**Background**

Indoor pilots fly very small camera quadcopters through rooms and around furniture, and hit things often. They already own motors, propellers, controllers, cameras and cells, and want a bare frame kit to build on. The product is an 85 mm frame for a brushed micro FPV (first-person view) quadcopter. The maker is a small sheet-cutting shop for model aircraft. It can pay for one new moulding tool at most, and it assembles by hand, without adhesive.

**Goals**

- Hold four brushed coreless motors on an 85 mm circle. The cans are 8 to 8.5 mm in diameter and 20 mm long, and each motor pulls up to 0.35 N. The pilot fits and changes them without tools.
- Turn propellers of up to 55 mm without contact.
- Carry a controller board 30 mm square, without screw holes. It is 7 mm high in the middle and 3 mm at the corners.
- Carry a camera up to 17 mm wide with a 7 mm lens barrel. The pilot can set it anywhere from 15 to 30 degrees above level.
- Carry one flat cell, 8 mm thick, that can be changed between flights.

**Constraints**

- Bare frame: at most 85 by 85 mm in plan, 40 mm high and 10 g.
- Flying mass with everything fitted: 60 g.
- A hard landing or bump of ten times the flying weight, taken by one motor or by the top of the camera mount, must not break or permanently shift anything.
- Use is indoors and dry.
- Volume: 3,000 kits a year.

---

**What the frame has to survive**

Flying is gentle. Four rotors at 0.35 N lift 1.4 N against a weight of 0.59 N. The knock sizes the frame: 10 × 0.060 kg × 9.81 = 5.9 N, so I use 6 N. It can push up on one motor at the end of its arm, or hit the top of the camera mount.

**Layout: an X, cut flat**

With the motors fore, aft and to the sides, an 85 mm circle plus a 14.3 mm motor ring is 99 mm wide, which breaks the 85 mm limit. Turned by 45 degrees, the motors stand at ±30.05 mm and the frame is 74.4 mm square. Neighbouring 55 mm discs then pass at 60.1 − 55 = 5.1 mm.

A one-piece moulded body would save assembly, but it would take the only new mould, and I want that for the motor mounts. So the structure is flat plates: a base, a deck on posts above it, and two upright cage plates for the camera. All are 1.5 mm thick and routed from one sheet, with the small plates nested between the arms of the base.

For the sheet I weigh fabric phenolic laminate against woven carbon and epoxy. Carbon is much stiffer and stronger, but it conducts under a bare circuit board. Phenolic insulates and routes in the same way. I choose phenolic if the arm can stand it. The model gives the plates that material but still names woven carbon as their stock, so one entry must be corrected before sheet is ordered. The sums here are for phenolic.

Each arm is 4.5 mm wide at its waist, 26 mm from the centre, and flares both ways on 32 mm radii. The worst section of the free arm is about 22 mm out, where it is 5 mm wide: 6 N × 20.5 mm / (5 × 1.5² / 6) = 66 MPa. That is about half of the roughly 130 MPa that I expect from the laminate in bending. A 1 mm sheet would see 148 MPa and break.

The root is less certain. Four triangular windows save mass and pass the cell's band, but they leave only a 4 mm strip along each arm's line near the centre. The rims outside the windows must share the load there, and only a load test will show how well. Woven carbon of the same thickness suits the same outlines, except at the deck's slots, where it makes the springy strips far stiffer. I keep it as the way out, with that fit to be worked out anew.

**Holding a motor that must be able to move**

A split ring cut in the plate would grip a 20 mm can over only 1.5 mm of its length, and it would pass on all the vibration. A rubber grommet grips over nearly 6.5 mm, goes in by hand and lets the can slip in a crash. This is where the mould goes: nitrile rubber, compression moulded, 12,000 a year.

A 7.7 mm bore would stretch by 0.3 mm on an 8 mm can and by 0.8 mm on an 8.5 mm can. I estimate that they would slide at about 6 N and 20 N, and the smaller can must stay put at the 6 N knock. So the bore is 7.5 mm and stretches by 0.5 mm and 1 mm. In proportion, the cans slide at about 6 × 0.5 / 0.3 = 10 N and 20 × 1 / 0.8 = 25 N. The arm reaches its strength at 6 × 130 / 66 = 12 N, so slip along the axis spares it only with the smaller can, and only just. An 8.5 mm can takes twice that force to push in, and an 8 mm can, at 10 N, would bring the free arm to 66 × 10 / 6 = 110 MPa, with the root still unproven. So with either can the pilot must back the ring itself with a finger, not hold the frame by its middle. The groove is 1.2 mm wide on the 1.5 mm plate, so the lips pinch the ring.

**The stack, and where the blades run**

The posts are 10 mm long. The cage plates reach 1.7 mm below the deck, which leaves 8.3 mm for the 7 mm controller and 1 mm of foam tape. An 8 mm post would leave 6.3 mm, too little for the board alone. The posts stand 18 mm from the centre, at the nose and both sides, and clear a 30 mm board by about 0.7 mm. The fourth ear has a spare hole.

The pilot sets each can with its top 3 mm above its grommet. The blades then run 10 to 14.5 mm above the grommets' feet, level with the bay and the deck's underside. The deck's nose tapers at 30 degrees so that its flanks pass 55 mm discs at 1.5 mm. The board's 3 mm corners do lie under the discs, but their tops are at 8 mm.

Higher up, the cage plates overhang the discs by up to 1.7 mm, from 20 mm upward. That leaves 5.5 mm above the blades. The cans are also the legs and reach 10.5 mm below the grommets. If a flat landing drives them up, an 8 mm cell under the base touches the ground after 5 mm of slip, with the blades at 19.5 mm at most.

**Aiming the camera**

A fixed wedge gives one angle. I use three 18 mm cross standoffs between the cage plates instead. The camera is tied against the front two. The lower one is the pivot. The upper one, the tilt bar, is clamped in arc slots of 11.5 mm radius and moves from 11 to 33 degrees back from upright. The ends of the slots stop its screws.

A 6 N bump along the slot may fall on one end of the bar, where friction on two faces holds it. At a friction of 0.2, that screw needs 6 / (2 × 0.2) = 15 N of tension, or under 10 MPa in an M2 nylon screw. Nylon relaxes under load, so whether 15 N lasts must be measured.

The lens passes between the bars. With flats facing, the gap is 11.5 − 4 = 7.5 mm. With corners facing it is only 6.9 mm, so the bars must be turned flat to the lens before tightening.

**Joining upright plates to a flat deck**

Angle brackets would add pieces and mass, and a loose tab would let the camera rock. Instead, each side arm of the deck is pressed through a slot in a cage plate. The strip under the slot is a spring: a 2 mm land on it presses the arm against the slot's roof. The standoff screws also draw the plates against the deck's shoulders, which are 0.05 mm proud on each side.

The bump on the tilt bar acts 16.5 mm above the arm's middle: 6 × 16.5 = 99 N mm. At the very top of the plates it is 6 × 18.9 = 113 N mm. From the side, that moment becomes 113 / 19.5 = 6 N up at one slot and down at the other, which the strips carry easily; fore and aft is the hard case. With a foot 16 mm wide, I estimate the strip's force at 30 N in phenolic. The slot's roof bears out to 1.95 mm from the centre, so by the roofs alone two plates would hold 2 × 30 × 1.95 = 117 N mm, and only if the bump falls midway between them. The slot is 0.06 mm under the sheet, within 0.02 mm. At the loose limit the force would fall to about 20 N and the hold to 78 N mm, which is 35 N mm short.

So the cage also stands on four pads of the deck, ahead of and behind the arms, which carry the bearing out to 7.9 mm. Pads and arms share the deck's top face, and the plate's edges above them are cut in one pass, so their heights agree. The pads' leading edges are broken by hand, so that the plates slide over them. The foot is cut back to 12.2 mm to clear the pads, and I count on a fifth less force for that: 24 N, or 16 N at the loose limit. Even there, one plate holds 16 × 7.9 = 126 N mm by itself, against the 113 N mm of a bump that falls wholly on it. Creep of the strip isn't in that sum. The deck gains about 0.1 g. Deck and cage plates come from the same sheet, which is gauged before the slots are cut, so that differences between sheets do not add to this.

**Hardware, assembly and wiring**

Three posts, three cross standoffs and twelve M2 × 6 screws are bought in nylon. Steel screws alone would add about 2.5 g and break the mass limit.

The grommets are folded into the base, then the posts are screwed on from below. The cage is built on its own: one plate with its standoffs, the deck's arm through it, then the second plate and its screws. It drops onto the posts and takes three screws from above. The same three screws release deck and cage together to reach the controller.

Motor leads run along the arms, which have no clips, so the pilot tapes them. Camera leads drop through the deck's window. The pilot also supplies the foam tape and the bands for cell and camera.

**Check against the brief**

- Size: met, 74.4 by 74.4 by 33.7 mm, within 85 by 85 by 40 mm.
- Frame mass: met, about 9 g against 10 g, which leaves 51 g for equipment.
- Motors of 8 to 8.5 mm: an 8 mm can fits by hand. Its grip is estimated at 10 N against the 6 N knock, and is to be tested. Whether an 8.5 mm can goes in by hand, at about 25 N, must be tried too.
- Propellers of 55 mm: met with 1.5 mm at the closest place, if the cans are set at the stated height. The grommet has no stop to ensure that, so the kit needs a 3 mm setting gauge, which isn't in the model yet.
- Controller: met, with 0.3 mm to spare over 1 mm tape. The cell's band crosses under the board, so it must be at most 1 mm thick and lie in a gap in the tape.
- Camera: met, 18 mm between plates and 11 to 33 degrees of tilt, with the bars' flats towards the lens.
- Cell: met, in a band through the windows. The cans reach 13 mm below the base, 5 mm lower than an 8 mm cell.
- Knock on a motor: an 8 mm can should stay put, as it slides at about 10 N and the knock is 6 N. The arm is to be tested: its free part has a factor of about two, but the root is unproven.
- Knock on the camera mount: not shown yet, and to be tested. The margin is thin in the worst case, 126 against 113 N mm, with the slot at its loose limit and the whole knock at one plate. Losing about a tenth of the strip's force to creep would use it up, so the force that remains must be worked out before release, and the strip thickened if it is too low.

design.py (build123d, millimetres) builds the pieces and their assembly, and ends with product, the parts list, where each made piece names the folder of its shop programs. Its other words: bodies: what moves as one, the first standing still; joins: how the copies of a body hold; joints: a tree, each at 0 in the pose drawn; after: joints that move first; holds_by: the pair that keeps a setting, or hand, or load; stops: copies that meet at the end of a range; order: each copy with the way it comes from, and how far; show: about six seconds of the product at work; part_of: the larger machine; carries: the load of its use; yearly: how many are made in a year; spec: the ratings, loads, sizes and flows of such a product; drives: what moves each axis; tools: tool points with their payload.

FILE: design.py
"""85 mm brushed micro FPV quadcopter frame: the bare kit, for 8 to 8.5 mm coreless motors.

An X base carries four rubber motor grommets and, on three posts, a deck. The deck's side arms are
pressed through the slots of two cage plates, which grip their flats; the screws of three cross standoffs draw
the plates against the deck's shoulders.
The top standoff is the tilt bar: it is clamped in two arc slots and sets the angle of the buyer's camera.
The nose is at -x, the left side at -y.
"""
import math

from build123d import *


# Sheet
SHEET = 1.5
PLATE_STOCK = "woven 3K carbon and epoxy sheet"
PLATE_MATERIAL = "phenolic laminate"
WINDOW_R = 1.2  # corners of all windows
LEAD_IN = 0.3  # chamfer at ring bores, thread mouths, screw tips and the deck's arm tips

# Nylon hardware, M2 coarse
THREAD, PITCH = 2, 0.4
SCREW_HOLE = 2.2
SCREW_LENGTH = 6
HEAD_D, HEAD_H, HEAD_RIM, HEAD_EDGE_R = 3.5, 1.6, 1.2, 0.4
CROSS_SPAN, CROSS_W = 2.2, 0.5
CROSS_DEPTH, CROSS_FLOOR = 1.2, 0.9
HEX_FLATS = 4
POST_LENGTH, STANDOFF_LENGTH = 10, 18

# Motor grommet, nitrile of 55 Shore A: an 8.5 mm can slides in it at about 25 N, an 8 mm can at about 10 N
GROMMET_BORE = 7.5  # as moulded; grips the can of an 8020 or 8520 coreless motor by 0.5 or 1
GROMMET_D = 14.2
LIP_H, LIP_EDGE, LIP_CROWN_R = 2.5, 0.2, 13  # heights above the base's face, and the dome's radius
MOUTH_LAND, MOUTH_R = 0.3, 0.2
LIP_PINCH = 0.3  # the groove is this much narrower than the sheet, so that the lips grip the ring
GROOVE_ROOM = 0.65  # the groove's root is this much under the ring's bore; the can swells it to fill the ring

# Base
WHEELBASE, ARM_ANGLE = 85, 45
ARM_WAIST, WAIST_AT, FLANK_R = 4.5, 26, 32
RING_D, RING_BLEND = 14.3, 3
RING_BORE = 11
EAR_AT = 18  # the ear holes take the posts; the buyer's controller is taped to the base between them, on foam
END_EAR_R, END_EAR_TAPER, END_EAR_BLEND = 2.6, 22, 4
SIDE_EAR_R, SIDE_EAR_TAPER, SIDE_EAR_BLEND = 2.5, 6, 2.2
END_WINDOW_FROM, END_WINDOW_TO = 3.5, 12
SIDE_WINDOW_FROM, SIDE_WINDOW_TO = 2.2, 9.4

# Deck
DECK_NOSE_R, DECK_TAPER = 3, 30  # the flanks pass 55 mm propellers at 1.5
PAD_FROM, PAD_TO = 6.8, 8.4  # the cage plates also stand on these pads, ahead of and behind the arms
PAD_EDGE_R, PAD_ROOT_R = 0.3, 0.5
DECK_ARM_W, DECK_SPAN, DECK_ARM_R = 6, 41.5, 2.2
ARM_RAMP = 30  # degrees of the chamfer that leads each arm into its slot
DECK_WINDOW_FROM, DECK_WINDOW_TO, DECK_WINDOW_W = -16.2, -6, 11.4
PRONG_W, PRONG_R = 3.2, 0.5  # the tail prongs end with the rear pads
NOTCH_AT, NOTCH_R = 5.4, 1.2  # floor of the notch between the tail prongs
SHOULDER_NIP = 0.05  # a side, so that the cage plates still seat on the shoulders with standoffs 0.1 too long
RELIEF_R = 0.55  # at the roots of the arms and pads, so that the cage plates seat on the shoulders

# Cage plate: x as in the frame, y up from the deck's underside; corners are (x, y, radius)
CAGE_OUTLINE = [
    (-8.3, SHEET, 0.3), (-6.1, SHEET, 0.55),  # edge on the front pad
    (-6.1, -1.7, 1), (6.1, -1.7, 1),  # foot
    (6.1, SHEET, 0.55), (8.2, SHEET, 0.3),  # edge on the rear pad
    (8.3, 3.9, 2), (13, 8.1, 1), (12.1, 12.6, 1.2), (10.4, 13.4, 1.2),  # rear lug
    (8.5, 16.4, 2), (-0.4, 19.7, 5), (-6.6, 19.5, 2.5),  # roof
    (-13.6, 11.4, 1.2), (-8.7, 5, 6),  # point
]
NOSE_WINDOW = [(-11.3, 11.4), (-8.6, 7.9), (-6.5, 9.3), (-6.5, 16.9)]
GILLS, GILL_W, GILL_H, GILL_LEAN = [(-1.1, 9.2), (4.4, 8.4)], 3.1, 6.4, 16  # the two slanted windows
PIVOT_HOLE, REAR_HOLE = (-7, 6), (9.8, 9.1)
TILT_R, TILT_SLOT_W = 11.5, SCREW_HOLE  # arc slot about the pivot standoff; the two bars pass an M7 lens, 7 across at most
TILT_START, TILT_RANGE = 11, 22  # degrees back from upright

SLOT_GRIP = 0.06  # from land to roof the slot is this much under the gauged sheet
GRIP_LIMIT = 0.02  # either way, by pin gauges
SLOT_END_PLAY = 0.1  # in all, between the arm's flanks and the end faces that locate it
SLOT_RELIEF_R = 0.55  # at all four corners, so that the arm's edges carry nothing and may be broken
STRIP_SPAN, STRIP_ROOM = 8, 0.5  # the lower reliefs run out past the arm, and so far below it
LAND_LENGTH, LAND_RAMP = 2, 25  # the flat in the middle of the slot's floor, and the degrees of its flanks

# Heights and places that follow
BASE_Z = LIP_H
DECK_Z = BASE_Z + SHEET + POST_LENGTH
CAGE_Y = STANDOFF_LENGTH / 2
MOTOR_AT = WHEELBASE / 2
POSTS = [(-EAR_AT, 0), (0, -EAR_AT), (0, EAR_AT)]  # the tail ear stays empty
POST_TURNS = (15, 0, 30)  # where the hexagons stand once they are tight
TILT_BAR = (PIVOT_HOLE[0] + TILT_R * math.sin(math.radians(TILT_START)),
            PIVOT_HOLE[1] + TILT_R * math.cos(math.radians(TILT_START)))
CROSS_BARS = [PIVOT_HOLE, REAR_HOLE, TILT_BAR]
ARM_RAMP_LENGTH = LEAD_IN / math.tan(math.radians(ARM_RAMP))


def rounded_polygon(corners):
    """A polygon through corners (x, y, radius)."""
    with BuildSketch() as polygon:
        Polygon(*[(x, y) for x, y, _ in corners], align=None)
        for x, y, radius in corners:
            if radius:
                fillet(polygon.vertices().sort_by_distance((x, y, 0))[0], radius)
    return polygon.sketch


def ear_apex(radius, taper):
    """Where the flanks of an ear would meet, if its round end is centred on the ear hole."""
    return EAR_AT + radius / math.sin(math.radians(taper))


def ear(radius, taper, root):
    """A tapered ear of the base, along +x from root."""
    apex = ear_apex(radius, taper)
    half = (apex - root) * math.tan(math.radians(taper))
    return rounded_polygon([(root, -half, 0), (apex, 0, radius), (root, half, 0)])


def window(apex, edge, width=None):
    """A triangular window along +x, right-angled unless it has a width."""
    half = width / 2 if width else edge - apex
    return rounded_polygon([(apex, 0, WINDOW_R), (edge, -half, WINDOW_R), (edge, half, WINDOW_R)])


def make_base():
    with BuildSketch() as arm:
        Rectangle(MOTOR_AT, RING_D, align=(Align.MIN, Align.CENTER))
        with Locations((WAIST_AT, 0)), GridLocations(0, ARM_WAIST + 2 * FLANK_R, 1, 2):
            Circle(FLANK_R, mode=Mode.SUBTRACT)
        with Locations((MOTOR_AT, 0)):
            Circle(RING_D / 2)
        fillet(arm.vertices().filter_by(lambda v: WAIST_AT < v.X < MOTOR_AT - RING_BLEND), RING_BLEND)
    end_ear = ear(END_EAR_R, END_EAR_TAPER, END_WINDOW_FROM)
    side_ear = ear(SIDE_EAR_R, SIDE_EAR_TAPER, SIDE_WINDOW_FROM)
    end_window = window(END_WINDOW_FROM, END_WINDOW_TO)
    side_window = window(SIDE_WINDOW_FROM, SIDE_WINDOW_TO)
    with BuildPart() as base:
        # Arms and ears, blended at their roots
        with BuildSketch() as plan:
            with PolarLocations(0, 4, ARM_ANGLE):
                add(arm.sketch)
            with PolarLocations(0, 2):
                add(end_ear)
            with PolarLocations(0, 2, 90):
                add(side_ear)
            fillet(plan.vertices().filter_by(lambda v: abs(v.Y) < abs(v.X) < EAR_AT), END_EAR_BLEND)
            fillet(plan.vertices().filter_by(lambda v: abs(v.X) < abs(v.Y) < EAR_AT), SIDE_EAR_BLEND)
        extrude(amount=SHEET)
        # Four windows, which also take the cell's band
        with BuildSketch():
            with PolarLocations(0, 2):
                add(end_window)
            with PolarLocations(0, 2, 90):
                add(side_window)
        extrude(amount=SHEET, mode=Mode.SUBTRACT)
        # Grommet seats and ear holes
        with Locations((0, 0, SHEET)):
            with PolarLocations(MOTOR_AT, 4, ARM_ANGLE):
                CounterSinkHole(RING_BORE / 2, RING_BORE / 2 + LEAD_IN, counter_sink_angle=90)
            with PolarLocations(EAR_AT, 4):
                Hole(SCREW_HOLE / 2)
    return base.part


def make_deck():
    shoulder, arm, tip = CAGE_Y + SHOULDER_NIP, DECK_ARM_W / 2, DECK_SPAN / 2
    apex = -ear_apex(DECK_NOSE_R, DECK_TAPER)
    flank_end = (-PAD_TO - apex) * math.tan(math.radians(DECK_TAPER))
    pad, notch = CAGE_Y + SHEET, shoulder - PRONG_W
    right = [(-PAD_TO, flank_end, PAD_ROOT_R), (-PAD_TO, pad, PAD_EDGE_R), (-PAD_FROM, pad, PAD_EDGE_R),
             (-PAD_FROM, shoulder, 0), (-arm, shoulder, 0), (-arm, tip, DECK_ARM_R), (arm, tip, DECK_ARM_R),
             (arm, shoulder, 0), (PAD_FROM, shoulder, 0), (PAD_FROM, pad, PAD_EDGE_R), (PAD_TO, pad, PAD_EDGE_R),
             (PAD_TO, notch, PRONG_R), (NOTCH_AT, notch, NOTCH_R)]
    left = [(x, -y, radius) for x, y, radius in right]
    outline = rounded_polygon([(apex, 0, DECK_NOSE_R), *left, *reversed(right)])
    opening = window(DECK_WINDOW_FROM, DECK_WINDOW_TO, DECK_WINDOW_W)
    with BuildPart() as deck:
        extrude(outline, amount=SHEET)
        extrude(opening, amount=SHEET, mode=Mode.SUBTRACT)
        for x in (arm + RELIEF_R, PAD_FROM - RELIEF_R):
            with GridLocations(2 * x, 2 * shoulder, 2, 2):
                Hole(RELIEF_R)
        with Locations(*POSTS):
            Hole(SCREW_HOLE / 2)
        # Lead-in across each arm's tip
        with BuildSketch(Plane.YZ):
            Polygon((tip - ARM_RAMP_LENGTH, SHEET), (tip, SHEET - LEAD_IN), (tip, SHEET), align=None)
            mirror(about=Plane.YZ)
        extrude(amount=arm, both=True, mode=Mode.SUBTRACT)
    return deck.part


def deck_slot(land=SLOT_GRIP):
    """The slot round the deck's arm, with relieved corners; its land rises so far above the arm's underside."""
    length, run = DECK_ARM_W + SLOT_END_PLAY, 1 / math.tan(math.radians(LAND_RAMP))
    foot = LAND_LENGTH / 2 + (STRIP_ROOM + SLOT_GRIP) * run
    top = foot - (STRIP_ROOM + land) * run
    with BuildSketch() as slot:
        Rectangle(length, SHEET, align=(Align.CENTER, Align.MIN))
        with Locations((0, SHEET)), GridLocations(length - 2 * SLOT_RELIEF_R, 0, 2, 1):
            Circle(SLOT_RELIEF_R)
        with Locations((0, SLOT_RELIEF_R - STRIP_ROOM)):
            SlotOverall(STRIP_SPAN, 2 * SLOT_RELIEF_R)
        Polygon((-foot, -STRIP_ROOM), (foot, -STRIP_ROOM), (top, land), (-top, land), align=None, mode=Mode.SUBTRACT)
        fillet([slot.vertices().sort_by_distance((x, -STRIP_ROOM, 0))[0] for x in (-foot, foot)], WINDOW_R)
    return slot.sketch


def make_cage_plate():
    outline, slot = rounded_polygon(CAGE_OUTLINE), deck_slot()
    nose_window = rounded_polygon([(x, y, WINDOW_R) for x, y in NOSE_WINDOW])
    # The slot's ends stop the clamp screw at both ends of the tilt range
    slack = math.degrees((TILT_SLOT_W - THREAD) / 2 / TILT_R)
    with BuildLine() as tilt_path:
        CenterArc(PIVOT_HOLE, TILT_R, 90 - TILT_START - TILT_RANGE + slack, TILT_RANGE - 2 * slack)
    with BuildPart() as plate:
        extrude(outline, amount=SHEET)
        # Windows
        with BuildSketch():
            add(nose_window)
            with Locations(*GILLS):
                RectangleRounded(GILL_W, GILL_H, WINDOW_R, rotation=GILL_LEAN)
        extrude(amount=SHEET, mode=Mode.SUBTRACT)
        # Arc slot for the tilt bar, and the slot that is a press fit on the flats of the deck's arm
        with BuildSketch():
            SlotArc(tilt_path.edge(), TILT_SLOT_W)
            add(slot)
        extrude(amount=SHEET, mode=Mode.SUBTRACT)
        with Locations(PIVOT_HOLE, REAR_HOLE):
            Hole(SCREW_HOLE / 2)
    return plate.part


def make_motor_grommet():
    bore, root, rim = GROMMET_BORE / 2, (RING_BORE - GROOVE_ROOM) / 2, GROMMET_D / 2
    groove, top = (SHEET - LIP_PINCH) / 2, SHEET / 2 + LIP_H
    crown, lip = (bore + MOUTH_LAND, top), (rim, SHEET / 2 + LIP_EDGE)
    with BuildPart() as grommet:
        with BuildSketch(Plane.XZ) as section:
            with BuildLine():
                Polyline(crown, (bore, top), (bore, 0), (root, 0), (root, groove), (rim, groove), lip)
                RadiusArc(crown, lip, LIP_CROWN_R)
            make_face()
            fillet(section.vertices().sort_by_distance((bore, top, 0))[0], MOUTH_R)
            mirror(about=Plane.XZ)
        revolve(axis=Axis.Z)
    return grommet.part


def hex_standoff(length):
    with BuildPart() as standoff:
        with BuildSketch():
            RegularPolygon(HEX_FLATS / 2, 6, major_radius=False)
            Circle(THREAD / 2, mode=Mode.SUBTRACT)  # threaded right through
        extrude(amount=length)
        chamfer(standoff.edges().filter_by(GeomType.CIRCLE), LEAD_IN)
    return standoff.part


def make_post():
    return hex_standoff(POST_LENGTH)


def make_cross_standoff():
    return hex_standoff(STANDOFF_LENGTH)


def make_screw():
    crown, rim = (0, HEAD_H), (HEAD_D / 2, HEAD_RIM)
    with BuildPart() as screw:
        with BuildSketch(Plane.XZ) as section:
            with BuildLine():
                Polyline(rim, (HEAD_D / 2, 0), (THREAD / 2, 0), (THREAD / 2, LEAD_IN - SCREW_LENGTH),
                         (THREAD / 2 - LEAD_IN, -SCREW_LENGTH), (0, -SCREW_LENGTH), crown)
                TangentArc(crown, rim, tangent=(1, 0))
            make_face()
            fillet(section.vertices().sort_by_distance((*rim, 0))[0], HEAD_EDGE_R)
        revolve(axis=Axis.Z)
        # Cross recess
        floor = HEAD_H - CROSS_DEPTH
        for plane in (Plane.XZ, Plane.YZ):
            with BuildSketch(plane):
                Polygon((-CROSS_FLOOR / 2, floor), (CROSS_FLOOR / 2, floor),
                        (CROSS_SPAN / 2, HEAD_H), (-CROSS_SPAN / 2, HEAD_H), align=None)
            extrude(amount=CROSS_W / 2, both=True, mode=Mode.SUBTRACT)
    return screw.part


def in_cage(hole, y):
    """A point of the cage plate's pattern, at y in the frame."""
    return hole[0], y, DECK_Z + hole[1]


if __name__ == "__main__":
    grommet, cage_plate = make_motor_grommet(), make_cage_plate()
    post, standoff, screw = make_post(), make_cross_standoff(), make_screw()
    assembly = Compound(children=[
        Location((0, 0, BASE_Z)) * make_base(),  # Base-1
        *[Location((0, 0, BASE_Z + SHEET / 2)) * seat * grommet for seat in PolarLocations(MOTOR_AT, 4, ARM_ANGLE)],  # Motor grommet
        *[Location((x, y, BASE_Z + SHEET), (0, 0, turn)) * post for (x, y), turn in zip(POSTS, POST_TURNS)],  # Post
        Location((0, 0, DECK_Z)) * make_deck(),  # Deck-1
        *[Location((0, y, DECK_Z), (90, 0, 0)) * cage_plate for y in (-CAGE_Y, CAGE_Y + SHEET)],  # Cage plate
        *[Location(in_cage(bar, CAGE_Y), (90, 0, -TILT_START)) * standoff for bar in CROSS_BARS],  # Cross standoff
        *[Location((x, y, BASE_Z), (180, 0, 0)) * screw for x, y in POSTS],  # Screw
        *[Location((x, y, DECK_Z + SHEET)) * screw for x, y in POSTS],  # Screw
        *[Location(in_cage(bar, -CAGE_Y - SHEET), (90, 0, TILT_START)) * screw for bar in CROSS_BARS],  # Screw
        *[Location(in_cage(bar, CAGE_Y + SHEET), (-90, 0, TILT_START)) * screw for bar in CROSS_BARS],  # Screw
    ])


def copies(piece, first, last):
    return [f"{piece}-{n}" for n in range(first, last + 1)]


def nylon(name, male, thread_end):
    return {"bought": name, "material": "PA6", "finish": "#1a1a1e plastic",
            "threads": [{"male": male, "d": THREAD, "pitch": PITCH, "from": [0, 0, 0], "to": [0, 0, thread_end]}]}


def carbon(folder):
    return {"folder": folder, "material": PLATE_MATERIAL, "finish": "#26252b plastic"}


def clamp(side, way):
    return {"name": f"{side} clamp", "type": "screw", "on": "tilt bar", "moves": f"{side} clamp screw",
            "at": in_cage(TILT_BAR, way[1] * CAGE_Y), "axis": way, "pitch": PITCH,
            "range": [0, 360 * (SCREW_LENGTH - SHEET) / PITCH], "comes_out": True}


UP, DOWN, LEFT, RIGHT, AFT = [0, 0, 1], [0, 0, -1], [0, -1, 0], [0, 1, 0], [1, 0, 0]
GROMMETS = copies("Motor grommet", 1, 4)
LOOSENED, TIGHT = {"left clamp": 360, "right clamp": 360}, {"left clamp": 0, "right clamp": 0}
FRAME_GRAMS, FLYING_GRAMS = 9, 60
PAYLOAD_KG = (FLYING_GRAMS - FRAME_GRAMS) / 1000
ROTOR_NEWTONS = 0.35  # full thrust of one 8.5 mm motor with a 55 mm propeller
KNOCK_NEWTONS = round(10 * 9.81 * FLYING_GRAMS / 1000)  # a hard landing or a bump, at ten times the flying weight

product = {
    "name": "85 mm brushed micro FPV quadcopter frame",
    "part_of": "micro FPV quadcopter",
    "yearly": 3000,
    "pieces": {
        "Base": carbon("base"),
        "Deck": carbon("deck"),
        "Cage plate": carbon("cage_plate"),
        "Motor grommet": {"folder": "motor_grommet", "material": "rubber NBR", "finish": "black rubber"},
        "Post": nylon(f"nylon hex standoff M2 x {POST_LENGTH}, female-female", False, POST_LENGTH),
        "Cross standoff": nylon(f"nylon hex standoff M2 x {STANDOFF_LENGTH}, female-female", False, STANDOFF_LENGTH),
        "Screw": nylon(f"nylon pan head screw M2 x {SCREW_LENGTH}, cross recess", True, -SCREW_LENGTH),
    },
    "bodies": {"frame": ["Base-1"], "tilt bar": ["Cross standoff-3"],
               "left clamp screw": ["Screw-9"], "right clamp screw": ["Screw-12"]},
    # A grommet is folded through its ring, and its lips spring out behind it
    "joins": [*[[name, "Base-1", "snap"] for name in GROMMETS],
              *[[name, "Deck-1", "press"] for name in copies("Cage plate", 1, 2)]],
    "joints": [
        # The tilt bar has no pin: its two screws run in the arc slots, whose centre is this axis
        {"name": "camera tilt", "type": "hinge", "on": "frame", "moves": "tilt bar", "at": in_cage(PIVOT_HOLE, 0),
         "axis": RIGHT, "range": [0, TILT_RANGE], "after": LOOSENED, "holds_by": ["Screw-9", "Cage plate-1"]},
        clamp("left", LEFT),
        clamp("right", RIGHT),
    ],
    "stops": [{"joint": "camera tilt", "at": end, "between": ["Screw-9", "Cage plate-1"]} for end in (0, TILT_RANGE)],
    # The kit is sold without motors, propellers, controller, camera, cell or cables. It takes:
    # - four motors on the grommets' axes, each can's top 3 above its grommet. The blades then run beside the posts,
    #   where 55 mm ones clear everything by 1.5 and lie 5 under the cage's overhang; 50 mm ones clear at any height;
    # - a cell 8 thick or more, in a band under the base. The cans are the legs: if a flat landing drives them up,
    #   the cell meets the ground before the blades reach the overhang;
    # - a controller up to 30 wide and 7 high, taped on foam, with no screws;
    # - a camera up to 17 wide with an M7 lens, tied against the two front bars through the slanted windows.
    "drives": [],
    "tools": [{"on": "Base-1", "at": [0, 0, BASE_Z], "payload_kg": PAYLOAD_KG}],
    "carries": [{"on": ["Base-1"], "newtons": round(9.81 * PAYLOAD_KG, 1)}],
    "order": [
        {"put": ["Base-1"]},
        {"put": GROMMETS, "from": UP, "travel": 10},
        {"put": copies("Post", 1, 3), "from": UP, "travel": 10},
        {"put": copies("Screw", 1, 3), "from": DOWN, "travel": 10},
        {"group": "cage", "steps": [
            {"put": ["Cage plate-1"]},
            {"put": copies("Cross standoff", 1, 3), "from": RIGHT, "travel": 10},
            {"put": copies("Screw", 7, 9), "from": LEFT, "travel": 10},
            {"put": ["Deck-1"], "from": RIGHT, "travel": 35},
            {"put": ["Cage plate-2"], "from": RIGHT, "travel": 15},
            {"put": copies("Screw", 10, 12), "from": RIGHT, "travel": 10},
        ]},
        {"put": ["@cage"], "from": UP, "travel": 15},
        {"put": copies("Screw", 4, 6), "from": UP, "travel": 25},
    ],
    "show": [
        {"move": LOOSENED, "seconds": 1},
        {"move": {"camera tilt": TILT_RANGE}, "seconds": 1.5},
        {"move": {"camera tilt": 0}, "seconds": 1.5},
        {"move": {"camera tilt": TILT_RANGE / 2}, "seconds": 1},
        {"move": TIGHT, "seconds": 1},
    ],
    "spec": {
        "size": [75, 75, 34],
        "grams": FRAME_GRAMS,
        "mates": [["Base-1", f"PCD {WHEELBASE}"]],
        "loads": [
            *[{"on": name, "newtons": ROTOR_NEWTONS, "way": UP} for name in GROMMETS],
            {"on": "Base-1", "newtons": KNOCK_NEWTONS, "way": DOWN, "at": [0, 0, BASE_Z + SHEET]},
            {"on": "Motor grommet-1", "newtons": KNOCK_NEWTONS, "way": UP},
            {"on": "Cage plate-1", "newtons": KNOCK_NEWTONS, "way": RIGHT, "at": in_cage(TILT_BAR, -CAGE_Y - SHEET)},
            {"on": "Cross standoff-3", "newtons": KNOCK_NEWTONS, "way": AFT, "at": in_cage(TILT_BAR, 0)},
        ],
    },
}
